**Background**

A national fertiliser and feed agency fills bags at regional depots and stacks them by hand. It will buy four-axis column palletizing robots by open tender, about 100 a year. Depot fitters will look after them. The gripper and the control cabinet are bought separately.

**Goals**

- Carry 100 kg, gripper included, anywhere from 800 to 2,350 mm from the column's axis.
- Serve a conveyor and several pallets: at least 300° of turn, with the tool face moving from 550 to 2,200 mm above the floor.
- Stack 700 bags an hour at full payload, over a 90° swing and back at 1,800 mm.
- Return to a place within ±5 mm at full reach.
- Run 20,000 hours before the lift's guides are renewed.

**Constraints**

- Footprint on the floor within 900 mm square; nothing above 3.7 m in any pose; at most 1,100 kg.
- Moved upright by fork truck, with tines 120 mm wide and 45 mm thick.
- Tool face to ISO 9409-1-100-6-M8.
- Supply of 400 V three-phase with 8.25 kW of motor power, and air at 7 bar for the gripper.
- Abrasive dust in the hall.
- Safety to ISO 10218-1. At the ends of turn and lift, a loaded arm at full speed must be caught even if the controls fail.
- If the lift's drive breaks during a full-speed descent, the load may drop 300 mm at most.
- Whatever catches the arm at the end of its turn must be replaceable with the robot standing.
- A middle-priced machine: it competes on price, but downtime in the season costs the depots more than a small saving.
- The maker is a steel fabrication and machining shop. Its longest machine cuts about 2.45 m in one clamping.

## Design

## What one bag asks of the arm

The payload alone puts 100 × 9.81 × 2.35 = 2.3 kN m on the column. The lifted mass is about 307 kg with payload, so the lift holds 3.0 kN. The stretched, loaded arm has an estimated inertia of 890 kg m².

At 700 bags an hour a cycle lasts 5.1 s. With ramps of 2.4 rad/s², a 90° swing takes 2 × √(1.57 / 2.4) = 1.6 s, so two swings leave 1.9 s for dipping and gripping.

## What turns, folds and climbs

| Choice | Taken | Alternative | Why it loses |
|---|---|---|---|
| Turning | Whole mast on a slewing bearing | Fixed column, arm pivoting on the carriage | A 160 mm arm pivoting 350 mm from the axis of a 300 mm column loses about 110°, leaving 250° |
| Reach | Two links of 1,175 mm | Sliding beam | Drawn in to 800 mm, its tail stands 1,550 mm behind the axis, among the other pallets |
| Lift | Rack and pinion | Ball screw | At 1.1 m/s a 40 mm screw of 40 mm lead needs 1,650 rpm; at 2.5 m long it whips above about 800 |
| End of turn | Sliding stop | Fixed post | See below |

The elbow bends 145° either way, which brings the tool in to 2,350 × cos 72.5° = 707 mm. Both folding axes are vertical, so their motors never lift the load.

## A column that one machine can finish

The mast is a 300 mm square tube with a 10 mm wall. Even with all 3.0 kN at full reach (7.1 kN m) and the carriage at the top, bending of the plain tube lowers the tool by only about 1.2 mm. A 200 mm tube would give about 4 mm.

The carriage runs on two size 45 rails with four ball blocks. Over a 2,000 mm stroke the blocks cover 2,424 mm. The rail and rack pads are therefore 2,436 mm long: supported under every block, yet milled in one clamping after welding. The rails' ends stand 72 mm beyond them. Bellows cover the front, against dust.

An estimated mean load of 7.3 kN a block, with a factor of 1.5, gives (104 / 10.95)³ × 50 km = 42,800 km. At 700 bags an hour and 2.4 m of travel each, that is 25,500 h.

## Four drives

| Axis | Needed | Available |
|---|---|---|
| Slew, 35:1 and 149/22 teeth | 890 × 2.4 = 2,140 N m, plus the rotor's share | 2,160 N m peak, 1,045 rated |
| Lift, 20:1, 36 mm pinion radius | 3.0 kN holding; 307 × (9.81 + 3) = 3.9 kN, plus the rotor's share | 9.0 kN peak, 4.1 rated |
| Elbow, 121:1 | payload 138 kg m² × 4 rad/s² = 550 N m, plus the link and the slew's ramps | 1,960 N m peak, 690 rated |
| Wrist, 70:1 | bag and gripper, about 7.4 kg m² × 17 rad/s² = 130 N m | 350 N m peak, 150 rated |

Slew and lift use the same size of gearbox, good for 330 N m peak; the lift's 9 kN × 36 mm takes 324. Both sit on slotted plates that set the backlash.

The elbow reducer's own bearings carry the second link. They see about 1.5 kN m of tilt at rest and an estimated 6.2 when brake and clamps close together, against 6.86 allowed for a moment. That saves a separate bearing, but the margin is thin.

## If the pinion lets go

The motor's brake holds 8 × 20 / 0.036 = 4.4 kN, but only through the pinion. Two spring-applied rail clamps of 4 kN each therefore act on the rails. A sensor on the carriage counts the rack's teeth. If the count differs from the motor's encoder by 5 mm, a valve on the clamp vents the air.

With a grip after 0.08 s, a descent at 1.1 m/s goes on for 0.12 m. Braking at (8,000 − 3,010) / 307 = 16 m/s² takes another 0.11 m.

## An end stop for 340° of turn

The slew turns ±170°. A fixed post met at 172° from both sides would have 16° left, which is 45 mm at the stop's radius of 162 mm. One absorber's stroke alone is 48 mm.

So the block under the turntable pushes a slide in the pedestal against one of two absorbers, and the mast may run on to 188.5°. The arm brings about 3,150 J and the pushing drive 650 J; each absorber takes 6,000 J. The slide lies askew, so each absorber screws out through a porthole in the pedestal.

The lift's absorbers take 1,010 J of their 2,350 J.

## Materials and processes at 100 a year

At this volume the maker's own cutting and welding serve without casting patterns. The structure is cut and welded, stress relieved, and then machined from one datum per weldment. Shapes therefore need flat plates, straight tubes and seats that a cutter can reach.

| Pieces | Material | Process |
|---|---|---|
| Pedestal, turntable, flange, ribs, long pads | S235 | Laser or plasma cut, or sawn; seats milled after welding |
| Mast, link tubes, fork loops | S355 hollow section | Sawn, drilled; link ends milled to saddles |
| Elbow housing, hub, wrist cup | S355 | Turned; seats finished after welding |
| Carriage plate | S355 | Plasma cut, milled, tapped |
| Stop slide | Wear steel 450 HB | Laser cut |
| Stop, bumper and striker blocks, gearbox plates, tool flange | C45 | Sawn, laser cut or turned, then machined |
| Pinions | 16MnCr5 | Hobbed, case hardened, ground |
| Motor adapters | 6061-T6 | Turned, anodised |
| Covers | DC01, DX51D | Laser cut; bent or rolled where needed |
| Cable guides and clamps | Acetal, NBR | Laser cut |

Motors, gearboxes, reducer, slewing bearing, rails, rack, clamps, absorbers, bellows and cable chain are bought.

## Sixteen lines through a turning foot

Cables and hoses rise through the slewing bearing. They hang loose for 1.1 m between two slotted guides, so the twist is spread over that length. Each line presses in from the rim, with any plug already on, through a hand hole. A chain follows the carriage, and an arched conduit crosses the elbow.

## Building and servicing

1. Fit the stop slide from below, then the slewing bearing, the mast and the slew drive.
2. Fit rails, rack and carriage. Run the carriage over its stroke before tightening the far blocks, so that they follow their rail.
3. Add the lift drive, the first link, then the second link under the elbow.
4. Draw in the harness, screw in the slew's absorbers, and close the covers.

Nipples on turntable and carriage grease the bearing, the blocks and, through felt pinions, both open meshes. New grease enters the elbow from below, with the hub cover off, and the old leaves at the top, beside the motor.

## Check against the brief

| Target | Verdict |
|---|---|
| 100 kg, 800 to 2,350 mm | Reach met: 707 to 2,350 mm; the drive ratings suffice. Carrying 100 kg is not yet shown: the elbow bearing's 6.2 of 6.86 kN m in an emergency stop is an estimate with under a tenth to spare. It must be worked out with the highest brake and clamp forces, and the arm's welds for fatigue, then tested. If the bearing falls short, the clamps must close after the brake, or the reducer must grow |
| 300° of turn | Met: 340° |
| Tool face 550 to 2,200 mm | Met: 475 to 2,475 mm |
| 700 bags an hour | To be tested. A longer path, with 105° of slew and 1.05 m of lift between pick and place, takes 6.6 s, or 545 an hour. Its three short lift moves alone take 1.95 s, more than the 1.9 s that the 90° cycle leaves; they must get quicker or overlap the swings, with time left to grip |
| ±5 mm | To be tested. The slew mesh's cut backlash of 0.25 mm alone is 2 mm at the tool, unless the slots close it |
| 20,000 h for the guides | Calculated 25,500 h; to be tested in the dust |
| Footprint 900 mm square | Met: 800 mm on the floor; the turning drive's skirt above it sweeps a radius of 451 mm |
| 3.7 m height | Met: the mast is 3,040 mm; the conduit reaches 3,205 mm with the arm straight at the top, and about 3.3 m folded |
| 1,100 kg | Estimate 840 kg; the drawn pieces add up to about 950 kg. Within the limit either way, to be weighed |
| Fork tines | They fit: loops 180 × 80 mm inside. Balance on the forks, with the arm folded, is to be tested |
| Tool face | Met: bolt circle, recess, dowel and a rim turned to the standard's 125 mm, h8. With a rim of 136 mm, a tool that centres on it would not go on |
| 400 V, 8.25 kW | Met: 2.3 + 3.7 + 1.5 + 0.75 kW |
| Air at 7 bar | Led to two outlets near the wrist; flow to be tested |
| Dust | To be tested |
| ISO 10218-1 | To be assessed |
| Arm caught at both ends of turn and lift | Lift: to be tested; the absorbers' rating suffices. Turn: not yet met, as the slew's 3,150 J relies on a safe speed limit for slew and elbow together, which is itself a control. The whole turn stop, from the block under the turntable to the brackets, must be sized for both axes at top speed without it; larger absorbers would need a taller pedestal and portholes, as the present ones fill the height between slide and deck |
| 300 mm drop | 230 mm calculated; to be tested |
| Turn stop replaceable in place | Not yet met: the absorbers come out through the portholes, but the slide only from below, as its stem must drop 63 mm to leave the deck and has 18 mm to the floor. How the slide and the block that pushes it can come out with the robot standing has to be worked out together with the larger stop |
| Middle price | Not costed |

Three weak spots stay open. The elbow has no mechanical stop: safety-rated limits need 13° to halt it, and the links meet 15° past its range. That range must be cut to 141°, which still draws the tool in to 784 mm and leaves 19°. The arm's inertia is some 20 times the slew rotor's, so the ramps stay gentle; at full reach and load they must even fall slightly below 2.4 rad/s², and the controller has to be set for that. At full speed the lift motor gives 3,050 N continuously, barely above the load; its heating at 700 bags an hour has to be calculated.

The model below still shows the turn stop without the changes that the table asks for. I hold back its release until the stop is put right and these open points are settled.

design.py (build123d, millimetres) builds the pieces and their assembly, and ends with product, the parts list, where each made piece names the folder of its shop programs. Its other words: bodies: what moves as one, the first standing still; joins: how the copies of a body hold; joints: a tree, each at 0 in the pose drawn; stops: copies that meet at the end of a range; couples: gears, screws, belts and cables; followers: pushed along until they touch; cables: drawn only; order: each copy with the way it comes from, and how far; show: about six seconds of the product at work; stands: false if it is held, hung or bolted down; mounted: what a wall, door or bench holds; slings: cloth or cord fast to two bodies; carries: the load of its use; yearly: how many are made in a year; spec: the ratings, loads, sizes and flows of such a product; drives: what moves each axis; tools: tool points with their payload; unit: two parts of one bought reducer or screw. Part 1 of 5:

FILE: design.py
"""Four-axis column palletizing robot: slewing mast, rack-driven lift, elbow and wrist. 100 kg at 2350 mm."""

import math

from build123d import *


# ---------------------------------------------------------------- sizes
HEIGHT = 3040
LINK = 1175  # mast axis to elbow, and elbow to wrist
ELBOW_X, WRIST_X = -LINK, -2 * LINK
LIFT_DOWN, LIFT_UP, OVERRUN = 1085, 915, 20  # the stroke, and the free way from its ends to the buffers
FIT, LARGE_FIT = 0.04, 0.07  # clearance of a spigot, off its diameter: up to 160 across, and over
PITCH = {3: 0.5, 4: 0.7, 5: 0.8, 6: 1, 8: 1.25, 10: 1.5, 12: 1.75}
CLEAR = {3: 3.4, 4: 4.5, 5: 5.5, 6: 6.6, 8: 9, 10: 11, 12: 13.5}
COUNTERBORE = {5: (10, 6), 6: (11, 7), 8: (14, 9), 10: (18, 11), 12: (20, 13)}  # diameter, depth
SINK = 2.24  # countersink for ISO 10642, in thread diameters
FINE_D, FINE_PITCH = 12, 1  # M12 x 1 of switches and tool socket
SUPPLY_FITTING, AIR_FITTING, SOCKET_FITTING = (16, 19, 8), (14, 17, 6), (FINE_D, 17, 0)  # fine thread, hexagon, hose
LUG_T, LUG_L = 3, 18  # ring terminal of an earth wire, with its toothed washer

# Floor plate and pedestal
FLOOR, FLOOR_T, FLOOR_R, EAR, WAIST, FLOOR_LEDGE = 800, 20, 25, 190, 30, 6  # the ledge inside the pedestal's walls
ANCHOR_D, ANCHOR_FAR, ANCHOR_NEAR = 18, 366, 250  # for M16 anchors
PEDESTAL, SIDE_W, SIDE_H, SIDE_T, CORNER_W = 610, 360, 118, 12, 159
CORNER_AT = (PEDESTAL / 2 - SIDE_T + SIDE_W / 2) / math.sqrt(2)
DECK_T, DECK_HOLE, DECK_SEAT, DECK_SEAT_BORE = 25, 170, 3, 480
SIDE_Z = FLOOR_T + SIDE_H / 2
DECK_Z = FLOOR_T + SIDE_H
DECK_TOP = DECK_Z + DECK_T
INLET_Y, INLET_PITCH, INLET_CUT, INLET_SCREWS, AIR_INLET_Z = -90, 56, (86, 36), (103, 32), 20  # bulkhead housings of size 16 B
HATCH, HATCH_T, HATCH_WAY, HATCH_SCREWS = (264, 96), 3, (220, 72), (244, 60)  # hand hole to the slew stop and its limit switch
PORTHOLE, PORTHOLE_WAY, PORTHOLE_SCREWS, PORTHOLE_Z = (132, 96), (100, 78), (116, 76), 13  # one in line with each absorber of the slew
INLET_PORTHOLE, CORNER_PORTHOLE, CORNER_ANGLE = 88, 10, 135  # their places along the back wall and along a corner plate
SITE_EARTH, DECK_EARTH = (163, -20), (60, -110)  # outside for the site's earth, under the deck for the wire to the mast

# Cable guides: one on a tongue of the deck, one on an arm in the mast. Between them the harness hangs as a loose bundle with a bow in it.
# Each line is 30 longer than the way from clamp to clamp
GUIDE_D, GUIDE_T, GUIDE_CIRCLE, GUIDE_STEP, GUIDE_PLAY, GUIDE_SCREWS, GUIDE_THREAD, TWIST_Z = 124, 5, 100, 20, 1, 28, 14, 1300
GRIP_T, GRIP, GRIP_NECK = 3, 0.5, 0.6
BUNDLE_RINGS, BUNDLE_LEAD, BUNDLE_BOW = (14, 23), 220, 90
GUIDE_ARM_W, GUIDE_ARM_H, GUIDE_ARM_END, GUIDE_ARM_SCREWS, GUIDE_ARM_THREAD = 25, 40, 25, 22, 18
HARNESS = {"lower switch": 4, "slew encoder": 8, "earth": 4, "slew power": 11, "tool": 6, "lift power": 12, "rack sensor": 4, "elbow power": 11,
           "clamp air": AIR_FITTING[2], "wrist power": 9, "clamp valve": 4, "lift encoder": 8, "elbow encoder": 8, "wrist encoder": 8,
           "gripper air": SUPPLY_FITTING[2], "upper switch": 4}  # diameters, in their order round the guides

# Slewing bearing
SLEW_MODULE, RING_TEETH, SLEW_TEETH, SLEW_FACE = 4, 149, 22, 40
RING_H, RING_STEP, RING_FACE, RING_BALL = 75, 10, 45, 22
RING_BORE, RACE_D, RING_FOOT = 390, 486, 580
OUTER_CIRCLE, INNER_CIRCLE, RING_BOLTS = 536, 424, 24
RING_Z = DECK_TOP - DECK_SEAT
SLEW_Y = -SLEW_MODULE * (RING_TEETH + SLEW_TEETH) / 2
BACKLASH = 0.25

# Shock absorbers: thread, length of the body, stroke, diameter and length of the head, diameter and height of the lock nut
SLEW_BUFFER, LIFT_BUFFER, BUFFER_PITCH = (64, 141, 48, 48, 36, 73, 10), (45, 120, 48, 35, 27, 57, 10), {64: 2, 45: 1.5}

# Slew stop. The loaded arm brings 3150 J at most, and a drive that goes on pushing with its peak adds 650 J. From 172.4 degrees either way the
# stop block under the table pushes a slide in the deck against one of two absorbers of 6000 J: 83 kN on average over 46 mm, 105 kN at most.
# The mast stands by 188.5 degrees. The slide lies askew in the pedestal, so that each absorber screws out through a porthole
STOP_R, STOP_L, STOP_T, STOP_H, STOP_FOOT_W, STOP_FOOT_H, STOP_SCREWS = 140, 84, 24, 55, 120, 30, (56, 92)
STOP_DOWEL, STOP_DOWEL_PITCH, STOP_DOWEL_IN = (20, 40), 84, 18
SLIDE_ANGLE, SLIDE_AT, SLIDE_T, SLIDE_TRAVEL, SLIDE_IDLE, SLIDE_PLAY, SLIDE_L, SLIDE_BAR, SLIDE_R = 75, 162, 25, 49, 3, 0.5, 340, 44, 4
STEM_W, STEM_TOP, TIP_W, TIP_FOOT, SLIDE_H = 64, 135, 22, 158, 182
HOLDER_L, HOLDER_W, HOLDER_H, HOLDER_LAND, HOLDER_BUFFER_AT, KEEPER_T, KEEPER_SCREWS, KEEPER_THREAD = 75, 100, 120, 5, 82, 12, (45, 52), 21
HOLDER_AT, HOLDER_Z = STEM_W / 2 + SLIDE_TRAVEL + HOLDER_LAND + HOLDER_L / 2, DECK_Z - HOLDER_H
NOTCH_W, NOTCH_H = SLIDE_T + 2 * SLIDE_PLAY, SLIDE_BAR + 2 * SLIDE_PLAY

# Lift stops. The loaded carriage with its rotor brings 430 J at 1100 mm/s; its weight and the drive's peak add 580 J over an absorber's stroke.
# The absorber bears 2350 J, and takes those 1010 J with 30 kN at most
BUMPER_W, BUMPER_T, BUMPER_H, BUMPER_SCREWS, BUMPER_BUFFER_AT, BUFFER_OUT = 96, 50, 52, (72, 26), 26, 10
BUMPER_PAD, BUMPER_PAD_T = 70, 12
STRIKER_W, STRIKER_T, STRIKER_H, STRIKER_Y, STRIKER_ZS = 76, 30, 54, -9, (-165, 140)  # heights from the carriage's middle
STRIKER_PITCH, STRIKER_DOWEL, STRIKER_DOWEL_PITCH = 22, (12, 28), 56

# Limit switches. The lift's trip 3 past the stroke, 17 before a buffer, and the slew's at 170.4 degrees, 2 before an absorber.
# Their cams keep them tripped to the end of the absorbers' strokes, and beyond
SWITCH_L, SWITCH_GAP, SWITCH_PAST, ZERO_SWITCH_R, LIMIT_SWITCH_R = 50, 2, 3, 160, 120
SLEW_CAM_W, SLEW_CAM_L, CAM_W, CAM_H, CAM_THREAD = 40, 37, 15, 20, 8
SWITCH_Y, CAM_PITCH = STRIKER_Y - (STRIKER_W + CAM_W) / 2, STRIKER_ZS[1] - STRIKER_ZS[0]

# The sensor that counts the rack's teeth. Its bracket is shifted from the carriage's front, with a feeler in the sight hole
SENSOR_Y, SENSOR_Z, SENSOR_GAP, SENSOR_SINK, SIGHT_HOLE, ANGLE, ANGLE_T, ANGLE_L, ANGLE_SCREWS = 20, 24, 1, 12, 14, 50, 6, 25, (20, 40)

# Greasing: a felt pinion on each open mesh, nipples for the raceway, and a distributor on the carriage
FELT_TEETH, FELT_SHAFT, FELT_COLLAR, FELT_STUD, FELT_STUD_L, FELT_PITCHES = 18, 12, 20, 10, 12, 9  # the slew's stands so many teeth from the drive
GREASE_R, GREASE_ANGLES, GREASE_LINE, GREASE_PORT_D, GREASE_PORT_L = 226, (22.5, 97.5), 4, 8, 10
DISTRIBUTOR, DISTRIBUTOR_AT, DISTRIBUTOR_SCREWS, DISTRIBUTOR_HOLE, DISTRIBUTOR_CIRCLE = (32, 64, 22), (-52, 118), 48, 25, 15

# Turntable and skirts
TABLE_D, TABLE_T, TABLE_SEAT, TABLE_HOLE, PINION_HOLE = 632, 30, 2, 200, 102
TABLE_SEAT_D, TABLE_PILOT, TABLE_STOP_THREAD, SKIRT_THREAD = RACE_D + 6, RING_BORE - 0.2, 16, 10
ACCESS_D, ACCESS_PITCH, ACCESS_PLUG_L, ACCESS_ANGLES = 25, 1.5, 10, (15, 105)  # plugged holes that the slew brings over every race screw
NOSE_W, NOSE_END, NOSE_R = 380, 410, 10
TABLE_Z = RING_Z + RING_H - TABLE_SEAT
TABLE_TOP = TABLE_Z + TABLE_T
SKIRT_T, SKIRT_H, SKIRT_SPAN, SKIRT_SCREW_STEP = 2, 97, 142, 68
SKIRT_MIDDLES = (18.8, 161.2)
NOSE_LEG, NOSE_SCREW_X = 155, 128

# Mast
MAST, MAST_WALL, MAST_R = 300, 10, 15
CAP_T, CAP_FRONT, CAP_BACK, CAP_W, CAP_SCREWS = 5, 263, 155, 316, 220
MAST_TOP = HEIGHT - CAP_T
HEAD, HEAD_T, HEAD_HOLE = 290, 12, 200
TUBE_TOP = MAST_TOP - HEAD_T
GUSSET_T, GUSSET_H, GUSSET_FOOT, GUSSET_X, LAND, SNIPE = 10, 480, 67, 130, 4, 8
LOOP_W, LOOP_H, LOOP_L, LOOP_WALL, LOOP_R, LOOP_X, LOOP_Z, LOOP_SCREWS = 200, 100, 105, 10, 15, 94, 1137, (56, 42)
LOOP_PAD, LOOP_PAD_T = (80, 72), 12
EYE, EYE_T, EYE_X, EYE_Z = 50, 10, -80, 2417
ENTRY, ENTRY_T, ENTRY_Z, ENTRY_HOLE, ENTRY_PITCH, ENTRY_SCREWS, ENTRY_WAY = (100, 62), 3, 665, 22, 44, (84, 46), 34
HARNESS_HOLE, HARNESS_Z, MAST_EARTH_X, EARTH_PITCH = 60, 1600, -50, 24
MAST_HATCH_D, MAST_HATCH_WAY, MAST_HATCH_CIRCLE, MAST_HATCH_ZS = 180, 140, 162, (380, TWIST_Z)  # hand holes to the cable guides and the lower switch

# Lift guides and rack
RAIL_Y, RAIL_W, RAIL_H, RAIL_L, RAIL_PITCH, RAIL_HOLES, RAIL_SINK = 107, 45, 38, 2580, 105, 24, 17  # profile rail, size 45; 10 is left beyond the blocks with a buffer pushed home
BLOCK_W, BLOCK_H, BLOCK_L, BLOCK_BODY, BLOCK_UNDER, BLOCK_SCREWS, BLOCK_THREAD, BLOCK_PORTS, BLOCK_PORT_Z = 86, 60, 139, 97, 9.5, 60, 16, 120, 45
PAD_STOCK, RAIL_SEAT, RACK_SEAT, RAIL_PAD_W, RACK_PAD_W = 25, 17, 22, 55, 85
# Each pad is one bar, which the portal machine cuts from end to end without shifting the mast. It lies under the blocks over the whole stroke,
# and under their middles with a buffer pushed home; the rails' ends stand 72 beyond it
PAD_L = 2436
LIFT_MODULE, LIFT_TEETH, LIFT_FACE = 3, 24, 32
RACK_TEETH, RACK_FACE, RACK_BACK, RACK_HOLE_Y, RACK_PITCH, RACK_HOLES = 244, 30, 26, 17, 128, 18
RACK_Y = LIFT_MODULE * LIFT_TEETH / 2
RACK_L = RACK_TEETH * math.pi * LIFT_MODULE
RAIL_X, RACK_X = -MAST / 2 - RAIL_SEAT, -MAST / 2 - RACK_SEAT

# Carriage
CARRIAGE_W, CARRIAGE_H, CARRIAGE_T, CARRIAGE_SEAT, CARRIAGE_Z = 314, 425, 28, 5, 1744.5
CARRIAGE_BACK = RAIL_X - BLOCK_H + CARRIAGE_SEAT
CARRIAGE_FRONT = CARRIAGE_BACK - CARRIAGE_T
CARRIAGE_LOW, CARRIAGE_HIGH = CARRIAGE_Z - CARRIAGE_H / 2, CARRIAGE_Z + CARRIAGE_H / 2
BLOCK_Z, CLAMP_Z, HOSE_Z, HOSE_HOLE = 142.5, 24, 54, 20  # from the carriage's middle
CLAMP_L, CLAMP_W, CLAMP_SCREWS, CLAMP_PORT_Z, CLAMP_PORT_L, PORT_THREAD, PORT_THREAD_L, PORT_BORE = 90, 84, 26, 46, 12, 10, 7, 4
EXHAUST, EXHAUST_HEAD, EXHAUST_LEAD, PORT_FITTING = (50, 16, 20), 10, 12, (13, 14)
FAR_SEAT_PLAY, CARRIAGE_BORE, SIDE_THREAD, END_THREAD = 1, 96, 9, 7
SIDE_COVER_W, SIDE_COVER_T, SIDE_COVER_EDGE, SIDE_COVER_PITCH, SIDE_COVER_LIP = 90, 3, 12, 160, 24  # lip
LIFT_Z = 1640
RAIL_Z, RACK_Z = CARRIAGE_Z + (LIFT_UP - LIFT_DOWN) / 2, LIFT_Z - 3 * math.pi * LIFT_MODULE
# Where the strikers' faces stand at the ends of the stroke, and the way on from there
STROKE_ENDS = [(CARRIAGE_Z + z + way * (STRIKER_T / 2 + stroke), way) for z, way, stroke in zip(STRIKER_ZS, (-1, 1), (LIFT_DOWN, LIFT_UP))]
SWITCH_ZS = [z + way * SWITCH_PAST for z, way in STROKE_ENDS]
BUMPER_ZS = [z + way * (OVERRUN + LIFT_BUFFER[4] + LIFT_BUFFER[2] + BUFFER_OUT + BUMPER_T / 2) for z, way in STROKE_ENDS]

# Way covers. Between its frames each needs 78 to 2215, with a buffer pushed home; 52 folds, 25 deep, give 1.4 to 43 each
COVER_FRONT, COVER_D, COVER_T, COVER_RIM, COVER_Z = -245, 79, 1.5, 25, 285
COVER_LIP, COVER_LIP_CUT = (10, 17), 12  # keeps fingers from the rack
FRAME_T, FRAME_X, FRAME_PITCH, CUFF_PITCH, CUFF_THREAD, SHELF_HOLE, SHELF_BUFFER_HOLE = 8, -235, 120, 120, 8, 22, 50

# Gearboxes of slew and lift, and their plates
BOX, BOX_FLANGE_T, BOX_FLUTE, BOX_FLUTE_R, BOX_L, ADAPTER_L, SLEW_RATIO, LIFT_RATIO = 115, 14, 25, 8, 107, 66, 35, 20
BOX_PILOT, BOX_NOSE, BOX_CIRCLE, BOX_SHAFT, BOX_SHOULDER, BOX_END = 90, 30, 115, 32, 32, 98
KEY_W, KEY_H, KEY_L, KEY_SEAT, KEYWAY_TO, KEYWAY_R = 10, 8, 56, 5, 19.3, 0.5  # DIN 6885 A
PINION_L, PINION_HUB, END_PLATE_D, END_PLATE_T = 67, 54, 44, 12
# The pinions are shrunk on: the bore is ground 0.03 to 0.05 under the k6 shaft, which grips 700 N m at least against the gearbox's 330.
# The tight key is only the second path, so nothing knocks when the torque turns round
SHAFT_D, PINION_BORE = BOX_SHAFT + 0.01, BOX_SHAFT - 0.03
PLATE_T, PLATE_H, PLATE_R, SLEW_PLATE_W, LIFT_PLATE_W, SLOT_PLAY = 20, 140, 5, 188, 160, 3
SLEW_PLATE_SCREWS, LIFT_PLATE_SCREWS = (152, 100), (138, 96)
JACK_L, JACK_W, JACK_Y, JACK_FIXING, JACK_PITCH, JACK_SCREW = 130, 20, -115, 104, 48, 50

# Servo motors: frame, length, corner, pilot, bolt circle, thread, shaft, shaft length, place of the sockets
SLEW_MOTOR = (100, 140, 7, 95, 115, 8, 22, 45, 120)
LIFT_MOTOR = (100, 198, 7, 95, 115, 8, 22, 45, 110)
ELBOW_MOTOR = (130, 190, 9, 110, 145, 8, 22, 55, 56)
WRIST_MOTOR = (80, 112, 7, 70, 90, 5, 19, 35, 15)
PILOT_L = {80: 3, 100: 3, 130: 5}  # by frame
SOCKET_Y, SOCKET_BOSS, PLUG_D, PLUG_L, PLUG_THREAD = 18, 4, 21, 36, 17  # M17 circular connectors

# First link
FIRST, FIRST_WALL, FIRST_R, FIRST_Z = 160, 6, 12, 1836
FLANGE_T, FLANGE_H, FLANGE_SCREW_Y, FLANGE_SCREW_Z, DOWEL_Y, DOWEL_D, DOWEL_L = 22, 242, 122, 103, 40, 10, 28
ROOT_X = CARRIAGE_FRONT - FLANGE_T
RIB_T, RIB_AT, TOP_RIB, SIDE_RIB, TOP_RIB_HOLES, RIB_HOLE_D = 8, 60, (460, 41), (248, 48), [(64, 18), (100, 18)], 7
SPARE_HOLE, SPARE_X, SPARE_Z, HARNESS_X, FIRST_EARTH = 26, -358, 20, -325, (-440, 20)
LID, LID_T, LID_X, LID_WINDOW, LID_SCREWS, WINDOW_R = (70, 104), 2, -1003, (46, 70), (54, 88), 8
CONDUIT_D, CONDUIT_FIRST_X, CONDUIT_SECOND_X, CONDUIT_Z = 60, -922, -1492, 1975
GLAND_THREAD, GLAND_PITCH, GLAND_BORE, GLAND_H = 50, 1.5, 42, 30  # conduit fittings M50 x 1.5

# Elbow. The loaded second link tilts the reducer's bearings with 1490 N m at rest, 1940 N m in the lift's ramps,
# 5800 N m on a buffer and 6200 N m when brake and clamps close together; they bear 3430 N m running and 6860 N m for a moment.
ELBOW_D, ELBOW_Z, ELBOW_H, ELBOW_BORE, ELBOW_GAP = 230, 1742, 185, 210, 11
REDUCER_PILOT, REDUCER_FLANGE, REDUCER_FLANGE_T, REDUCER_CIRCLE, REDUCER_BOLTS, ELBOW_RATIO = 186, 221, 15, 204, 24, 121
OUTPUT_D, OUTPUT_DROP, OUTPUT_CIRCLE, OUTPUT_BOLTS = 160, 48, 130, 18
LEDGE_BORE, LEDGE_LOW, LEDGE_HIGH, ELBOW_ADAPTER_T, ELBOW_ADAPTER_CIRCLE = 172, 40, 64, 18, 192
REDUCER_THREAD, LEDGE_THREAD, HUB_COVER_THREAD = 23, 14, 8
PLUG_WINDOW, PLUG_WINDOW_R = (66, 30), 7
# Grease goes in through the hub's web into a sump under the reducer, rises through its gears and bearings, and leaves through the adapter
SUMP_D, SUMP_H, SUMP_SEAL, CRANK_CIRCLE, CRANK_D, VENT_Y, NIPPLE_L, NIPPLE_THREAD = 104, 5, 108, 80, 16, 76, 6, 10
FACE_CORD, FACE_STEP_W, FACE_STEP_H, COPPER_T = 2, 2.7, 1.6, 1  # O-rings round the sump and the pilots of reducer and motor, squeezed 20 %
HUB_H, HUB_WEB, HUB_COVER_D, HUB_COVER_T, HUB_COVER_CIRCLE = 134, 20, 226, 2, 214
HUB_Z = ELBOW_Z - ELBOW_GAP - HUB_H
HUB_SEAT = ELBOW_Z - OUTPUT_DROP - HUB_Z
ELBOW_MOTOR_Z = ELBOW_Z + LEDGE_HIGH + ELBOW_ADAPTER_T

# Second link
SECOND_W, SECOND_H, SECOND_WALL, SECOND_R, SECOND_Z = 140, 120, 5, 8, 1660
SECOND_TOP, SECOND_FLOOR = SECOND_Z + SECOND_H / 2, SECOND_Z - SECOND_H / 2 + SECOND_WALL
FIN_T, FIN_AT, HUB_FIN, WRIST_FIN = 6, 40, (465, 65), (320, 70)  # length from the joint, angle round the barrel
HAT_X, HAT_L, HAT_W, HAT_H, HAT_BRIM, HAT_T, HAT_SCREWS = -2101, 214, 106, 43, 138, 1.5, (180, 122)
# Under the hat cover a sealed box holds the terminal board. Box and valve stand on one gasket, and shut the link's openings
HAT_WINDOW, HAT_WINDOW_X, GASKET_T, GASKET_SQUEEZE = (76, 68), -2103, 2, 0.3
JUNCTION, JUNCTION_X, JUNCTION_R, JUNCTION_WALL, JUNCTION_FLOOR, JUNCTION_LID_T = (119, 94, 34), -2112, 6, 2, 4, 4
JUNCTION_SCREWS, JUNCTION_POST, BOSS_D, BOSS_TOP, BOSS_THREAD = (106, 81), 11, 8, 18, 7
CABLE_GLAND, CABLE_GLAND_X, CABLE_GLAND_PITCH = (12, 15, 22, 8), -2079, 20  # thread, hexagon, height, length of the thread
BOARD, BOARD_T, BOARD_X, BOARD_SCREWS = (56, 80), 1.6, -2131, (46, 70)
TERMINAL_Y, BOARD_HOLE = {"harness": -18, "tool": 3, "valve": 19}, 3.2
VALVE, VALVE_X, VALVE_SCREWS, VALVE_PORTS, VALVE_SLOT = (26, 96, 24), -2022, 86, 20, (14, 74)
SECOND_EARTH, DRAIN, DRAIN_D = (-2110, 0), (-2230, 0), 6  # in the link's floor
OUTLET_X, OUTLET_PITCH, TOOL_SOCKET_X = -2080, 32, -2115  # in the link's far side, above the gripper's sweep

# Wrist
CUP_D, CUP_BORE, CUP_H, CUP_FLOOR = 180, 164, 136, 20
WRIST_PILOT, WRIST_RIM, WRIST_RIM_T, WRIST_CIRCLE, WRIST_BODY, WRIST_BOX_L, WRIST_RATIO = 110, 145, 10, 135, 116, 55, 70
WRIST_OUTPUT, WRIST_DROP, WRIST_OUTPUT_CIRCLE = 80, 33, 63  # eleven M6 and a dowel, as flange gearboxes of size 110 have
WRIST_ADAPTER_T, WRIST_ADAPTER_CIRCLE, WRIST_SPIGOT = 14, 102, 70
TOOL_D, TOOL_T, TOOL_CIRCLE, TOOL_RECESS, TOOL_RECESS_H, TOOL_DOWEL = 125, 24, 100, 63, 6, 8  # face to ISO 9409-1-100-6-M8, its rim h8
TOOL_THREAD, TOOL_DOWEL_DEPTH, WRIST_DOWEL_DEPTH = 14, 10, 9
WRIST_Z = HUB_Z + CUP_FLOOR
WRIST_MOTOR_Z = WRIST_Z + WRIST_BOX_L + WRIST_ADAPTER_T
TOOL_Z = WRIST_Z - WRIST_DROP - TOOL_T

# Cable chain
CHAIN_W, CHAIN_T, CHAIN_R, CHAIN_X, CHAIN_Y, CHAIN_BEND_Z, CHAIN_WALL = 136, 60, 200, -340, 274, 2400, 1.5
CHAIN_MOVING_Z, CHAIN_FIXED_Z, CHAIN_END_H, CHAIN_SPIGOT, CHAIN_SCREWS = 1890, 1800, 40, 15, (76, 18)
ARM_T, ARM_H, ARM_TAB, BRACKET_ROOT = 10, 32, 116, 100
CHAIN_FIXED_X = CHAIN_X + 2 * CHAIN_R
TROUGH_L, TROUGH_Z, TROUGH_SIDE, TROUGH_WALL, TROUGH_PLAY, CHAIN_BACK, TROUGH_BRACKETS = 1100, 1810, 45, 3, 0.5, 6, (2000, 2850)
TROUGH_X = CHAIN_FIXED_X + CHAIN_T / 2 + TROUGH_PLAY + CHAIN_BACK


# ---------------------------------------------------------------- patterns and helpers
LOW = (Align.CENTER, Align.CENTER, Align.MIN)
HIGH = (Align.CENTER, Align.CENTER, Align.MAX)
UP, DOWN, FRONT, BACK, NEAR, FAR = (0, 0, 1), (0, 0, -1), (-1, 0, 0), (1, 0, 0), (0, -1, 0), (0, 1, 0)


def polar(radius, degrees):
    return radius * math.cos(math.radians(degrees)), radius * math.sin(math.radians(degrees))


def circle_of(diameter, count, start=0):
    return [polar(diameter / 2, start + 360 * k / count) for k in range(count)]


def corners(width, height, x=0, y=0):
    return [(x + i * width / 2, y + j * height / 2) for i, j in ((-1, -1), (1, -1), (1, 1), (-1, 1))]


def row(pitch, count):
    return [(k - (count - 1) / 2) * pitch for k in range(count)]


def turned(points, degrees):
    return [polar(math.hypot(x, y), math.degrees(math.atan2(y, x)) + degrees) for x, y in points]


def facing(point, way):
    """A place whose z axis points along way."""
    return Plane(origin=point, z_dir=way).location


def on_top(points, z):
    return [(x, y, z) for x, y in points]


def under(points, z):
    return [facing((x, y, z), DOWN) for x, y in points]


def bore(d, depth):
    Cylinder(d / 2, depth, align=HIGH, mode=Mode.SUBTRACT)


def tap(d, depth):
    """A blind tapped hole, drilled three pitches deeper."""
    bore(d, depth)
    bore(round(d - PITCH[d] + 0.01, 1), depth + 3 * PITCH[d])


def dowel_hole(d, depth):
    """Reamed and blind, with the drill's point."""
    bore(d, depth)
    with Locations((0, 0, -depth)):
        Cone(0, d / 2, 0.3 * d, align=HIGH, mode=Mode.SUBTRACT)


def counterbore(d, through):
    bore(CLEAR[d], through)
    bore(*COUNTERBORE[d])


def broken(points):
    """A turned outline (r, z); a third number is that corner's chamfer."""
    out = []
    for before, (r, z, *size), after in zip(points[-1:] + points[:-1], points, points[1:] + points[:1]):
        for other in (before, after) if size else ():
            share = size[0] / math.dist((r, z), other[:2])
            out.append((r + (other[0] - r) * share, z + (other[1] - z) * share))
        out += [] if size else [(r, z)]
    return out


def outline(points, plane=Plane.XY):
    area = sum(a[0] * b[1] - a[1] * b[0] for a, b in zip(points, points[1:] + points[:1]))
    with BuildSketch(plane) as sketch:
        Polygon(*(points if area > 0 else points[::-1]), align=None)
    return sketch.sketch


def half_section(points):
    return outline(broken(points), Plane.XZ)


def gear_outline(module, teeth, backlash=0, root_fillet=0):
    """Involute teeth of 20 degrees, the first on +x."""
    pitch_r = module * teeth / 2
    base_r, tip_r, root_r = pitch_r * math.cos(math.radians(20)), pitch_r + module, pitch_r - 1.25 * module
    involute = lambda r: math.tan(math.acos(base_r / r)) - math.acos(base_r / r)
    half = lambda r: math.degrees((math.pi * module / 2 - backlash) / (2 * pitch_r) + involute(pitch_r) - involute(r))
    start_r = max(base_r, root_r)
    radii = [start_r + (tip_r - start_r) * share for share in (0, 0.1, 0.3, 0.6, 1)]
    with BuildSketch() as tooth:
        with BuildLine():
            flanks = [[polar(r, side * half(r)) for r in radii] for side in (-1, 1)]
            for flank in flanks:
                Spline(flank)
            Line(flanks[0][-1], flanks[1][-1])
            Polyline(flanks[0][0], polar(root_r - 1, -half(start_r)), polar(root_r - 1, half(start_r)), flanks[1][0])
        make_face()
    with BuildSketch() as sketch:
        Circle(root_r)
        with PolarLocations(0, teeth):
            add(tooth.sketch)
        if root_fillet:
            fillet([v for v in sketch.vertices() if abs(math.hypot(v.X, v.Y) - root_r) < 0.01 and abs(v.Y) > 0.01], root_fillet)
    return sketch.sketch


def octagon(inset):
    """The pedestal's outline, set in from the outside of its walls."""
    with BuildSketch() as sketch:
        Rectangle(PEDESTAL - 2 * inset, PEDESTAL - 2 * inset)
        Rectangle(2 * (CORNER_AT + SIDE_T - inset), 2 * (CORNER_AT + SIDE_T - inset), rotation=45, mode=Mode.INTERSECT)
    return sketch.sketch


def u_outline(front, depth, width, rim):
    """A U that is open toward +x."""
    back, half = front + depth, width / 2
    return outline([(front, -half), (back, -half), (back, rim - half), (front + rim, rim - half),
                    (front + rim, half - rim), (back, half - rim), (back, half), (front, half)])


ANCHORS = corners(2 * ANCHOR_FAR, 2 * ANCHOR_FAR) + corners(2 * ANCHOR_FAR, 2 * ANCHOR_NEAR) + corners(2 * ANCHOR_NEAR, 2 * ANCHOR_FAR)
INLETS = [(INLET_Y, z) for z in row(INLET_PITCH, 2)]
INLET_HOLES = [p for at in INLETS for p in corners(*INLET_SCREWS, *at)]
INLET_PORTHOLE_HOLES, CORNER_PORTHOLE_HOLES = (corners(*PORTHOLE_SCREWS, x, PORTHOLE_Z) for x in (INLET_PORTHOLE, CORNER_PORTHOLE))
AIR_INLETS = [(0, AIR_INLET_Z), (0, -AIR_INLET_Z)]
FIXTURE_D, TABLE_FIXTURE, DECK_FIXTURE = 8.5, corners(230, 230), corners(320, 100)  # hold a large plate on the machine
OUTER_HOLES = circle_of(OUTER_CIRCLE, RING_BOLTS)
INNER_HOLES = [p for k, p in enumerate(circle_of(INNER_CIRCLE, RING_BOLTS)) if k % 6 != 3]  # none under the mast's corners
GUIDE_ANGLES = dict(zip(HARNESS, row(GUIDE_STEP, len(HARNESS))))
GUIDE_FIXINGS = [(x, 0) for x in row(GUIDE_SCREWS, 2)]
GUIDE_ARM_HOLES = [(-MAST / 2, 0, TWIST_Z - GUIDE_ARM_H / 2 + z) for z in row(GUIDE_ARM_SCREWS, 2)]
STOP_HOLES, BUMPER_HOLES, HATCH_HOLES = corners(*STOP_SCREWS), corners(*BUMPER_SCREWS), corners(*HATCH_SCREWS)
MAST_HATCH_HOLES = circle_of(MAST_HATCH_CIRCLE, 4, 45)
MAST_EARTHS = [(MAST_EARTH_X, MAST / 2, HARNESS_Z + z) for z in row(EARTH_PITCH, 2)]
FIRST_EARTHS = [(FIRST_EARTH[0], FIRST / 2, FIRST_EARTH[1] + z) for z in row(EARTH_PITCH, 2)]
STOP_DOWELS, KEEPER_HOLES = [(0, y) for y in row(STOP_DOWEL_PITCH, 2)], corners(*KEEPER_SCREWS)
STRIKER_SCREWS, STRIKER_DOWELS, CAM_HOLES = ([(x, 0) for x in row(pitch, 2)] for pitch in (STRIKER_PITCH, STRIKER_DOWEL_PITCH, CAM_PITCH))
STRIKER_CAM_HOLE = (-STRIKER_W / 2, 0, STRIKER_H - CAM_H / 2)
DECK_SWITCHES = [polar(ZERO_SWITCH_R, SLIDE_ANGLE + 180), polar(LIMIT_SWITCH_R, SLIDE_ANGLE)]
TABLE_STOP_HOLES, TABLE_DOWELS = (turned([(STOP_R + x, y) for x, y in points], SLIDE_ANGLE + 180) for points in (STOP_HOLES, STOP_DOWELS))
ACCESS_HOLES, GREASE_HOLES = [polar(OUTER_CIRCLE / 2, a) for a in ACCESS_ANGLES], [polar(GREASE_R, a) for a in GREASE_ANGLES]
SLEW_FELT_ANGLE = FELT_PITCHES * 360 / RING_TEETH - 90
SLEW_FELT_HOLE = polar(SLEW_MODULE * (RING_TEETH + FELT_TEETH) / 2, SLEW_FELT_ANGLE)
SLEW_PLATE_HOLES = corners(*SLEW_PLATE_SCREWS, 0, SLEW_Y)
SKIRT_ANGLES = [middle + a for middle in SKIRT_MIDDLES for a in row(SKIRT_SCREW_STEP, 3)]
SKIRT_HOLES = [(polar(TABLE_D / 2, a), polar(1, a)) for a in SKIRT_ANGLES] + [((x, -NOSE_END), (0, -1)) for x in row(2 * NOSE_SCREW_X, 2)]
CAP_HOLES = corners(CAP_SCREWS, CAP_SCREWS)
FRAME_HOLES, CUFF_YS = [(FRAME_X, y) for y in row(FRAME_PITCH, 2)], row(CUFF_PITCH, 3)
CUFF_HOLES = [(COVER_FRONT + COVER_T, y, FRAME_T / 2) for y in CUFF_YS]
BOX_HOLES = circle_of(BOX_CIRCLE, 4, 45)
# On the mast's front and on the carriage, x is the height and y runs across.
BLOCK_PLACES = corners(2 * BLOCK_Z, 2 * RAIL_Y)
BLOCK_HOLES = ([p for at in BLOCK_PLACES for p in corners(BLOCK_SCREWS, BLOCK_SCREWS, *at)]
               + [p for y in (-RAIL_Y, RAIL_Y) for p in corners(CLAMP_SCREWS, CLAMP_SCREWS, CLAMP_Z, y)])
NEAR_SEAT, FAR_SEAT = (-CARRIAGE_W / 2, BLOCK_W / 2 - RAIL_Y), (RAIL_Y - BLOCK_W / 2 - FAR_SEAT_PLAY, CARRIAGE_W / 2)
STRIKER_HOLES, CARRIAGE_STRIKER_DOWELS = ([(x, STRIKER_Y + y) for x in STRIKER_ZS for y, _ in points] for points in (STRIKER_SCREWS, STRIKER_DOWELS))
SENSOR_HOLES, SENSOR_FACE_Y = [(SENSOR_Z, SENSOR_Y - y) for y in ANGLE_SCREWS], RACK_Y - LIFT_MODULE - SENSOR_GAP
SIGHT_AT = (SENSOR_Z, SENSOR_FACE_Y + SENSOR_GAP / 2)
DISTRIBUTOR_HOLES = [(DISTRIBUTOR_AT[0], DISTRIBUTOR_AT[1] + y) for y in row(DISTRIBUTOR_SCREWS, 2)]
FLANGE_HOLES = [(x, y) for x in row(FLANGE_SCREW_Z, 3) for y in row(2 * FLANGE_SCREW_Y, 2)]
FLANGE_FIXTURE = [(x, 0) for x in row(2 * FLANGE_SCREW_Z, 2)]  # above and below the tube, with their heads sunk in the back
FLANGE_DOWELS = [(FLANGE_SCREW_Z, DOWEL_Y), (-FLANGE_SCREW_Z, -DOWEL_Y)]
FLANGE_AT, DRIVE_AT = FIRST_Z - CARRIAGE_Z, LIFT_Z - CARRIAGE_Z
LIFT_FELT_HOLE = (DRIVE_AT + LIFT_MODULE * (LIFT_TEETH + FELT_TEETH) / 2, 0)
CARRIAGE_FLANGE_HOLES = [(FLANGE_AT + x, y) for x, y in FLANGE_HOLES]
CARRIAGE_DOWELS = [(FLANGE_AT + x, y) for x, y in FLANGE_DOWELS]
CARRIAGE_DRIVE_HOLES = corners(*LIFT_PLATE_SCREWS[::-1], DRIVE_AT) + [(DRIVE_AT + x, JACK_Y) for x in row(JACK_FIXING, 2)]
CARRIAGE_SIDE_HOLES = [((x, side * CARRIAGE_W / 2, CARRIAGE_T - SIDE_COVER_EDGE), (0, side, 0)) for side in (-1, 1) for x in row(SIDE_COVER_PITCH, 3)]
CARRIAGE_END_HOLES = [((end * CARRIAGE_H / 2, y, CARRIAGE_BACK - x), (end, 0, 0)) for end in (-1, 1) for x, y in FRAME_HOLES]
REDUCER_HOLES, OUTPUT_HOLES = circle_of(REDUCER_CIRCLE, REDUCER_BOLTS), circle_of(OUTPUT_CIRCLE, OUTPUT_BOLTS)
ELBOW_ADAPTER_HOLES, HUB_COVER_HOLES = circle_of(ELBOW_ADAPTER_CIRCLE, 6, 30), circle_of(HUB_COVER_CIRCLE, 4, 45)
VENT_HOLE = (0, VENT_Y)  # its nipple is taken out to let the old grease leave
ELBOW_MOTOR_HOLES, WRIST_MOTOR_HOLES = circle_of(ELBOW_MOTOR[4], 4, 45), circle_of(WRIST_MOTOR[4], 4, 45)
WRIST_HOLES, WRIST_ADAPTER_HOLES = circle_of(WRIST_CIRCLE, 8, 22.5), circle_of(WRIST_ADAPTER_CIRCLE, 4)
WRIST_DOWEL, *WRIST_OUTPUT_HOLES = circle_of(WRIST_OUTPUT_CIRCLE, 12)
TOOL_HOLES, TOOL_DOWEL_AT = circle_of(TOOL_CIRCLE, 6, 30), (TOOL_CIRCLE / 2, 0)
LID_HOLES = corners(*LID_SCREWS, LID_X)
HAT_HOLES, JUNCTION_HOLES, BOARD_HOLES = corners(*HAT_SCREWS, HAT_X), corners(*JUNCTION_SCREWS, JUNCTION_X), corners(*BOARD_SCREWS, BOARD_X)
GLAND_YS = dict(zip(TERMINAL_Y, row(CABLE_GLAND_PITCH, 3)))
JUNCTION_BOSSES, JUNCTION_ENTRIES = corners(*BOARD_SCREWS, BOARD_X - JUNCTION_X), [(CABLE_GLAND_X - JUNCTION_X, y) for y in GLAND_YS.values()]
VALVE_HOLES = [(VALVE_X, y) for y in row(VALVE_SCREWS, 2)]
OUTLETS, TOOL_SOCKET = [(OUTLET_X, SECOND_W / 2, z) for z in row(OUTLET_PITCH, 2)], (TOOL_SOCKET_X, SECOND_W / 2, 0)


# ---------------------------------------------------------------- base
def make_floor_plate():
    half = FLOOR / 2
    quarter = [(half - WAIST, half - EAR - WAIST), (half, half - EAR), (half, half), (half - EAR, half), (half - EAR - WAIST, half - WAIST)]
    points = [p for turn in (lambda x, y: (x, y), lambda x, y: (-y, x), lambda x, y: (-x, -y), lambda x, y: (y, -x)) for p in (turn(*q) for q in quarter)]
    with BuildPart() as plate:
        with BuildSketch() as sketch:
            Polygon(*points, align=None)
            add(octagon(SIDE_T + FLOOR_LEDGE), mode=Mode.SUBTRACT)  # the slew stop goes in from below
            fillet(sketch.vertices(), FLOOR_R)
        extrude(amount=FLOOR_T)
        with Locations(*on_top(ANCHORS, FLOOR_T)):
            bore(ANCHOR_D, FLOOR_T)
    return plate.part


def make_pedestal_side():
    with BuildPart() as side:
        Box(SIDE_W, SIDE_H, SIDE_T, align=LOW)
    return side.part


def porthole(x):
    """A notch in a wall's top edge, which the deck shuts; an absorber and its lock nut pass through it."""
    with BuildSketch() as notch:
        with Locations((x, SIDE_H / 2)):
            RectangleRounded(PORTHOLE_WAY[0], 2 * PORTHOLE_WAY[1], 10)
    return notch.sketch


def make_inlet_side():
    """The pedestal's back, with the cut-outs for the cabinet's cables and the air."""
    with BuildPart() as side:
        with BuildSketch():
            Rectangle(SIDE_W, SIDE_H)
            with Locations(*INLETS):
                RectangleRounded(*INLET_CUT, 3, mode=Mode.SUBTRACT)
        extrude(amount=SIDE_T)
        extrude(porthole(INLET_PORTHOLE), SIDE_T, mode=Mode.SUBTRACT)
        for d, points in ((4, INLET_HOLES), (5, INLET_PORTHOLE_HOLES + [SITE_EARTH]), (SUPPLY_FITTING[0], AIR_INLETS[:1]), (AIR_FITTING[0], AIR_INLETS[1:])):
            with Locations(*on_top(points, SIDE_T)):
                bore(d, SIDE_T)
    return side.part


def make_hatch_side():
    with BuildPart() as side:
        with BuildSketch():
            Rectangle(SIDE_W, SIDE_H)
            RectangleRounded(*HATCH_WAY, 20, mode=Mode.SUBTRACT)
        extrude(amount=SIDE_T)
        with Locations(*on_top(HATCH_HOLES, SIDE_T)):
            bore(5, SIDE_T)
    return side.part


def make_pedestal_hatch():
    with BuildPart() as hatch:
        with BuildSketch():
            RectangleRounded(*HATCH, 8)
            with Locations(*HATCH_HOLES):
                Circle(CLEAR[5] / 2, mode=Mode.SUBTRACT)
        extrude(amount=HATCH_T)
    return hatch.part


def make_pedestal_corner():
    with BuildPart() as corner:
        Box(CORNER_W, SIDE_H, SIDE_T, align=LOW)
    return corner.part


def make_porthole_corner():
    with BuildPart() as corner:
        Box(CORNER_W, SIDE_H, SIDE_T, align=LOW)
        extrude(porthole(CORNER_PORTHOLE), SIDE_T, mode=Mode.SUBTRACT)
        with Locations(*on_top(CORNER_PORTHOLE_HOLES, SIDE_T)):
            bore(5, SIDE_T)
    return corner.part


def make_porthole_cover():
    with BuildPart() as cover:
        with BuildSketch():
            RectangleRounded(*PORTHOLE, 8)
            with Locations(*corners(*PORTHOLE_SCREWS)):
                Circle(CLEAR[5] / 2, mode=Mode.SUBTRACT)
        extrude(amount=HATCH_T)
    return cover.part


def make_pedestal_deck():
    with BuildSketch() as opening:  # a motor's plug passes between its edge and the cable guide on the tongue
        Circle(DECK_HOLE / 2)
        with Locations((GUIDE_ARM_END, 0)):
            Rectangle(DECK_HOLE, GUIDE_ARM_W, align=(Align.MAX, Align.CENTER), mode=Mode.SUBTRACT)
        fillet(opening.vertices().filter_by(lambda v: abs(v.Y) > 1), 5)
    with BuildPart() as deck:
        with BuildSketch():
            add(octagon(0))
            add(opening.sketch, mode=Mode.SUBTRACT)
            with Locations(polar(SLIDE_AT, SLIDE_ANGLE)):  # the slot's ends stop the slide 2 before an absorber would bottom
                Rectangle(NOTCH_W + 2 * SLIDE_PLAY, STEM_W + 2 * SLIDE_TRAVEL, rotation=SLIDE_ANGLE, mode=Mode.SUBTRACT)
        extrude(amount=DECK_T)
        with BuildSketch(Plane.XY.offset(DECK_T)):  # seat and pilot of the fixed race
            Circle(RING_FOOT / 2)
            Circle(DECK_SEAT_BORE / 2, mode=Mode.SUBTRACT)
        extrude(amount=-DECK_SEAT, mode=Mode.SUBTRACT)
        for d, points in ((12, OUTER_HOLES), (FIXTURE_D, DECK_FIXTURE), (FINE_D, DECK_SWITCHES), (5, [DECK_EARTH])):
            with Locations(*on_top(points, DECK_T)):
                bore(d, DECK_T)
        with Locations(*on_top(GUIDE_FIXINGS, DECK_T)):
            tap(5, GUIDE_THREAD)
    return deck.part


def slotted_disc(thickness, more, neck):
    """A disc with a seat for each cable, so much larger than it, and a way in from the rim, that share of the seat's width."""
    with BuildPart() as disc:
        with BuildSketch():
            Circle(GUIDE_D / 2)
            for name, angle in GUIDE_ANGLES.items():
                with Locations(Location(polar(GUIDE_CIRCLE / 2, angle), angle)):
                    Circle((HARNESS[name] + more) / 2, mode=Mode.SUBTRACT)
                    Rectangle(GUIDE_D - GUIDE_CIRCLE, neck * (HARNESS[name] + more), align=(Align.MIN, Align.CENTER), mode=Mode.SUBTRACT)
            with Locations(*GUIDE_FIXINGS):
                Circle(CLEAR[5] / 2, mode=Mode.SUBTRACT)
        extrude(amount=thickness)
    return disc.part


def make_cable_guide():
    """Two of these, with a cable clamp between them, hold each end of the length over which the harness twists."""
    return slotted_disc(GUIDE_T, GUIDE_PLAY, 1)


def make_cable_clamp():
    """A rubber disc that grips each cable; they are pressed in from the rim, with their plugs on."""
    return slotted_disc(GRIP_T, -GRIP, GRIP_NECK)


def make_guide_arm():
    """Carries the upper cable guide from the mast's front wall; the origin is the guide's middle."""
    root = MAST_WALL - MAST / 2
    with BuildPart() as arm:
        with Locations((root, 0)):
            Box(GUIDE_ARM_END - root, GUIDE_ARM_W, GUIDE_ARM_H, align=(Align.MIN, Align.CENTER, Align.MAX))
        with Locations(*GUIDE_FIXINGS):
            tap(5, GUIDE_THREAD)
        with Locations(*[facing((root, y, z - TWIST_Z), FRONT) for _, y, z in GUIDE_ARM_HOLES]):
            tap(8, GUIDE_ARM_THREAD)
    return arm.part


# ---------------------------------------------------------------- stops
def make_stop_block():
    """Striker of the slew, under the table; two dowels take its 105 kN. Inside the slide's path its web widens to the limit switch's cam."""
    flare = SLEW_CAM_W - STOP_T
    with BuildPart() as block:
        Box(STOP_L, STOP_FOOT_W, STOP_FOOT_H, align=LOW)
        with BuildSketch():
            Rectangle(STOP_L, SLEW_CAM_W)
            with Locations(*[(SLEW_CAM_L - STOP_L / 2, y) for y in row(SLEW_CAM_W, 2)]):
                SlotOverall(STOP_L, flare, align=(Align.MIN, Align.CENTER), mode=Mode.SUBTRACT)
        extrude(amount=STOP_H)
        with Locations(*on_top(STOP_HOLES, STOP_FOOT_H)):
            counterbore(12, STOP_FOOT_H)
        with Locations(*on_top(STOP_DOWELS, STOP_FOOT_H)):
            bore(STOP_DOWEL[0], STOP_FOOT_H)
    return block.part


def make_stop_slide():
    """Its bar runs in the brackets, its stem stands between the absorbers' heads and its tip in the stop block's way: 560 MPa in stem and bar."""
    half = [(SLIDE_L / 2, 0), (SLIDE_L / 2, SLIDE_BAR), (STEM_W / 2, SLIDE_BAR), (STEM_W / 2, STEM_TOP), (TIP_W / 2, TIP_FOOT), (TIP_W / 2, SLIDE_H)]
    with BuildPart() as slide:
        with BuildSketch() as sketch:
            Polygon(*half, *[(-x, y) for x, y in half[::-1]], align=None)
            fillet(sketch.vertices().filter_by(lambda v: round(v.Y) in (0, SLIDE_BAR, TIP_FOOT)), SLIDE_R)
        extrude(amount=SLIDE_T)
    return slide.part


def make_stop_bracket():
    """Welded under the deck, it holds an absorber and guides the slide. x points away from the slide's stem."""
    with BuildPart() as bracket:
        Box(HOLDER_L, HOLDER_W, HOLDER_H, align=LOW)
        Box(HOLDER_L, NOTCH_W, NOTCH_H, align=LOW, mode=Mode.SUBTRACT)
        with Locations(facing((HOLDER_L / 2, 0, HOLDER_BUFFER_AT), BACK)):
            bore(SLEW_BUFFER[0], HOLDER_L)
        with Locations(*under(KEEPER_HOLES, 0)):
            tap(10, KEEPER_THREAD)
    return bracket.part


def make_stop_keeper():
    """Shuts a bracket's notch under the slide."""
    with BuildPart() as keeper:
        with BuildSketch():
            RectangleRounded(HOLDER_L, HOLDER_W, 3)
        extrude(amount=KEEPER_T)
        with Locations(*under(KEEPER_HOLES, 0)):
            CounterSinkHole(CLEAR[10] / 2, SINK * 10 / 2, counter_sink_angle=90)
    return keeper.part


def make_bumper_block():
    """Holds an absorber of the lift; y points to the carriage."""
    with BuildPart() as block:
        Box(BUMPER_W, BUMPER_T, BUMPER_H, align=LOW)
        with Locations(*on_top(BUMPER_HOLES, BUMPER_H)):
            counterbore(12, BUMPER_H)
        with Locations(facing((0, BUMPER_T / 2, BUMPER_BUFFER_AT), FAR)):
            bore(LIFT_BUFFER[0], BUMPER_T)
    return block.part


def make_bumper_pad():
    """Spreads a buffer's blow over the mast's wall; it ends at the block's face, clear of the lock nut."""
    with BuildPart() as pad:
        with BuildSketch():
            with Locations((0, (BUMPER_T - BUMPER_PAD) / 2)):
                RectangleRounded(BUMPER_W, BUMPER_PAD, 5)
        extrude(amount=BUMPER_PAD_T)
        with Locations(*on_top(BUMPER_HOLES, BUMPER_PAD_T)):
            bore(12, BUMPER_PAD_T)
    return pad.part


def make_striker_block():
    """On the carriage's back, where it meets a buffer; two dowels take the blow."""
    with BuildPart() as block:
        Box(STRIKER_W, STRIKER_T, STRIKER_H, align=LOW)
        with Locations(*on_top(STRIKER_SCREWS, STRIKER_H)):
            counterbore(12, STRIKER_H)
        with Locations(*under(STRIKER_DOWELS, 0)):
            bore(STRIKER_DOWEL[0], STRIKER_DOWEL[1] / 2 + 2)
        with Locations(facing(STRIKER_CAM_HOLE, FRONT)):
            tap(5, CAM_THREAD)
    return block.part


def make_limit_cam():
    """Runs from one striker's face to the other's, so that a limit switch stays tripped however far the carriage overruns."""
    with BuildPart() as cam:
        Box(CAM_PITCH + STRIKER_T, CAM_H, CAM_W, align=LOW)
        with Locations(*on_top(CAM_HOLES, CAM_W)):
            CounterSinkHole(CLEAR[5] / 2, SINK * 5 / 2, counter_sink_angle=90)
    return cam.part

# ---------------------------------------------------------------- turntable and mast
def make_turntable():
    with BuildPart() as table:
        with BuildSketch():
            Circle(TABLE_D / 2)
            RectangleRounded(NOSE_W, NOSE_END, NOSE_R, align=(Align.CENTER, Align.MAX))
            Circle(TABLE_HOLE / 2, mode=Mode.SUBTRACT)
            with Locations((0, SLEW_Y)):
                Circle(PINION_HOLE / 2, mode=Mode.SUBTRACT)
        extrude(amount=TABLE_T)
        with BuildSketch():  # seat and pilot of the turning race
            Circle(TABLE_SEAT_D / 2)
            Circle(TABLE_PILOT / 2, mode=Mode.SUBTRACT)
        extrude(amount=TABLE_SEAT, mode=Mode.SUBTRACT)
        with Locations(*on_top(INNER_HOLES, TABLE_T)):
            counterbore(12, TABLE_T)
        for d, points in ((10, SLEW_PLATE_HOLES), (FIXTURE_D, TABLE_FIXTURE), (ACCESS_D, ACCESS_HOLES)):
            with Locations(*on_top(points, TABLE_T)):
                bore(d, TABLE_T)
        with Locations(*on_top(GREASE_HOLES + [SLEW_FELT_HOLE], TABLE_T)):
            bore(6, NIPPLE_THREAD)
            bore(6 - PITCH[6], TABLE_T)
        with Locations(*under([SLEW_FELT_HOLE], 0)):
            tap(FELT_STUD, FELT_STUD_L + 2)
        with Locations(*under(TABLE_STOP_HOLES, 0)):
            tap(12, TABLE_STOP_THREAD)
        with Locations(*under(TABLE_DOWELS, 0)):
            dowel_hole(STOP_DOWEL[0], STOP_DOWEL_IN + 2)
        with Locations(*[facing((*p, TABLE_T / 2), (*way, 0)) for p, way in SKIRT_HOLES]):
            tap(5, SKIRT_THREAD)
    return table.part


def make_round_skirt():
    """Half of the gear guard; z = 0 is its top edge."""
    with BuildPart() as skirt:
        with BuildSketch(Plane.XZ.rotated((0, 0, -SKIRT_SPAN / 2))):
            with Locations((TABLE_D / 2, 0)):
                Rectangle(SKIRT_T, SKIRT_H, align=(Align.MIN, Align.MAX))
        revolve(axis=Axis.Z, revolution_arc=SKIRT_SPAN)
        with Locations(*[facing((*polar(TABLE_D / 2 + 2 * SKIRT_T, a), -TABLE_T / 2), (*polar(1, a), 0)) for a in row(SKIRT_SCREW_STEP, 3)]):
            bore(CLEAR[5], 3 * SKIRT_T)
    return skirt.part


def make_drive_skirt():
    """Guards the slew pinion; y = 0 is the inside of its back, z = 0 its top edge."""
    with BuildPart() as skirt:
        with BuildSketch():
            with Locations((0, NOSE_LEG)):
                RectangleRounded(NOSE_W + 2 * SKIRT_T, 2 * (NOSE_LEG + SKIRT_T), NOSE_R + SKIRT_T)
                RectangleRounded(NOSE_W, 2 * NOSE_LEG, NOSE_R, mode=Mode.SUBTRACT)
                Rectangle(2 * NOSE_W, 2 * NOSE_LEG, align=(Align.CENTER, Align.MIN), mode=Mode.SUBTRACT)
        extrude(amount=-SKIRT_H)
        with Locations(*[facing((x, -SKIRT_T, -TABLE_T / 2), NEAR) for x in row(2 * NOSE_SCREW_X, 2)]):
            bore(CLEAR[5], SKIRT_T)
    return skirt.part


def make_pinion_guard():
    """The floor of the drive skirt."""
    with BuildPart() as guard:
        with BuildSketch():
            RectangleRounded(NOSE_W, 2 * NOSE_LEG, NOSE_R, align=(Align.CENTER, Align.MIN))
            with Locations((0, NOSE_LEG)):
                Rectangle(2 * NOSE_W, 2 * NOSE_LEG, align=(Align.CENTER, Align.MIN), mode=Mode.SUBTRACT)
            with Locations((0, NOSE_END)):
                Circle(RING_FOOT / 2 + 4, mode=Mode.SUBTRACT)
        extrude(amount=SKIRT_T)
    return guard.part


# The mast's holes: place, outward direction, diameter, pitch if tapped
MAST_HOLES = ([((-MAST / 2, SWITCH_Y, z - TABLE_TOP), FRONT, FINE_D, FINE_PITCH) for z in SWITCH_ZS]
              + [((MAST / 2, 0, z - TABLE_TOP), BACK, MAST_HATCH_WAY, None) for z in MAST_HATCH_ZS]
              + [((MAST / 2, y, middle - TABLE_TOP + z), BACK, 5, PITCH[5]) for middle in MAST_HATCH_ZS for y, z in MAST_HATCH_HOLES]
              + [((x, y, z - TABLE_TOP), FRONT, CLEAR[8], None) for x, y, z in GUIDE_ARM_HOLES]
              + [((x, y, z - TABLE_TOP), FAR, 5, PITCH[5]) for x, y, z in MAST_EARTHS]
              + [((EYE_X, -MAST / 2, EYE_Z - TABLE_TOP), NEAR, 12, PITCH[12])]
              + [((x, -MAST / 2, z - TABLE_TOP), NEAR, 4, PITCH[4]) for x, z in corners(*ENTRY_SCREWS, 0, ENTRY_Z)]
              + [((x, -MAST / 2, ENTRY_Z - TABLE_TOP), NEAR, ENTRY_WAY, None) for x in row(ENTRY_PITCH, 2)]
              + [((CHAIN_FIXED_X, MAST / 2, HARNESS_Z - TABLE_TOP), FAR, HARNESS_HOLE, None)])


def make_mast():
    with BuildPart() as mast:
        with BuildSketch():
            RectangleRounded(MAST, MAST, MAST_R)
            RectangleRounded(MAST - 2 * MAST_WALL, MAST - 2 * MAST_WALL, MAST_R - MAST_WALL, mode=Mode.SUBTRACT)
        extrude(amount=TUBE_TOP - TABLE_TOP)
        for point, way, d, _ in MAST_HOLES:
            with Locations(facing(point, way)):
                bore(d, MAST_WALL)
    return mast.part


def make_mast_hatch():
    with BuildPart() as hatch:
        Cylinder(MAST_HATCH_D / 2, HATCH_T, align=LOW)
        with Locations(*on_top(MAST_HATCH_HOLES, HATCH_T)):
            bore(CLEAR[5], HATCH_T)
    return hatch.part


def rib_outline(length, height):
    """A tapering rib, with its inner corner cut off to clear the weld under it."""
    return outline([(SNIPE, 0), (length, 0), (length, LAND), (LAND, height), (0, height), (0, SNIPE)])


def make_gusset():
    with BuildPart() as gusset:
        extrude(rib_outline(GUSSET_H, GUSSET_FOOT), GUSSET_T)
    return gusset.part


def make_head_plate():
    """Lies on the tube's sawn end, with a step all round for its weld."""
    with BuildPart() as plate:
        with BuildSketch():
            RectangleRounded(HEAD, HEAD, MAST_R - (MAST - HEAD) / 2)
            Circle(HEAD_HOLE / 2, mode=Mode.SUBTRACT)
        extrude(amount=HEAD_T)
        with Locations(*on_top(CAP_HOLES, HEAD_T)):
            bore(5, HEAD_T)
    return plate.part


def make_cap():
    with BuildPart() as cap:
        with BuildSketch():
            with Locations(((CAP_BACK - CAP_FRONT) / 2, 0)):
                RectangleRounded(CAP_FRONT + CAP_BACK, CAP_W, 2)
        extrude(amount=CAP_T)
        with Locations(*on_top(CAP_HOLES, CAP_T)):
            CounterSinkHole(CLEAR[5] / 2, SINK * 5 / 2, counter_sink_angle=90)
        with Locations(*on_top(FRAME_HOLES, CAP_T)):
            bore(4, CAP_T)
    return cap.part


def make_loop_pad():
    with BuildPart() as pad:
        with BuildSketch():
            RectangleRounded(*LOOP_PAD, 3)
        extrude(amount=LOOP_PAD_T)
        with Locations(*on_top(corners(*LOOP_SCREWS), LOOP_PAD_T)):
            bore(10, LOOP_PAD_T)
    return pad.part


def make_fork_loop():
    """Takes a lift truck's fork, with the arm folded: 4.6 kN on a front loop, 165 MPa. It lies along x and stands on z = 0."""
    with BuildPart() as loop:
        with BuildSketch(Plane.YZ):
            with Locations((0, LOOP_W / 2)):
                RectangleRounded(LOOP_H, LOOP_W, LOOP_R)
                RectangleRounded(LOOP_H - 2 * LOOP_WALL, LOOP_W - 2 * LOOP_WALL, LOOP_R - LOOP_WALL, mode=Mode.SUBTRACT)
        extrude(amount=LOOP_L / 2, both=True)
        with Locations(*under(corners(*LOOP_SCREWS), 0)):
            bore(CLEAR[10], LOOP_WALL)
    return loop.part


def make_eye_pad():
    """Takes an M12 eye bolt for a transport strap; the thread goes on through the mast's wall."""
    with BuildPart() as pad:
        with BuildSketch():
            RectangleRounded(EYE, EYE, 2)
        extrude(amount=EYE_T)
        with Locations((0, 0, EYE_T)):
            bore(12, EYE_T)
    return pad.part


def make_entry_plate():
    with BuildPart() as plate:
        with BuildSketch():
            RectangleRounded(*ENTRY, 2)
            with GridLocations(ENTRY_PITCH, 1, 2, 1):
                Circle(ENTRY_HOLE / 2, mode=Mode.SUBTRACT)
            with Locations(*corners(*ENTRY_SCREWS)):
                Circle(CLEAR[4] / 2, mode=Mode.SUBTRACT)
        extrude(amount=ENTRY_T)
    return plate.part
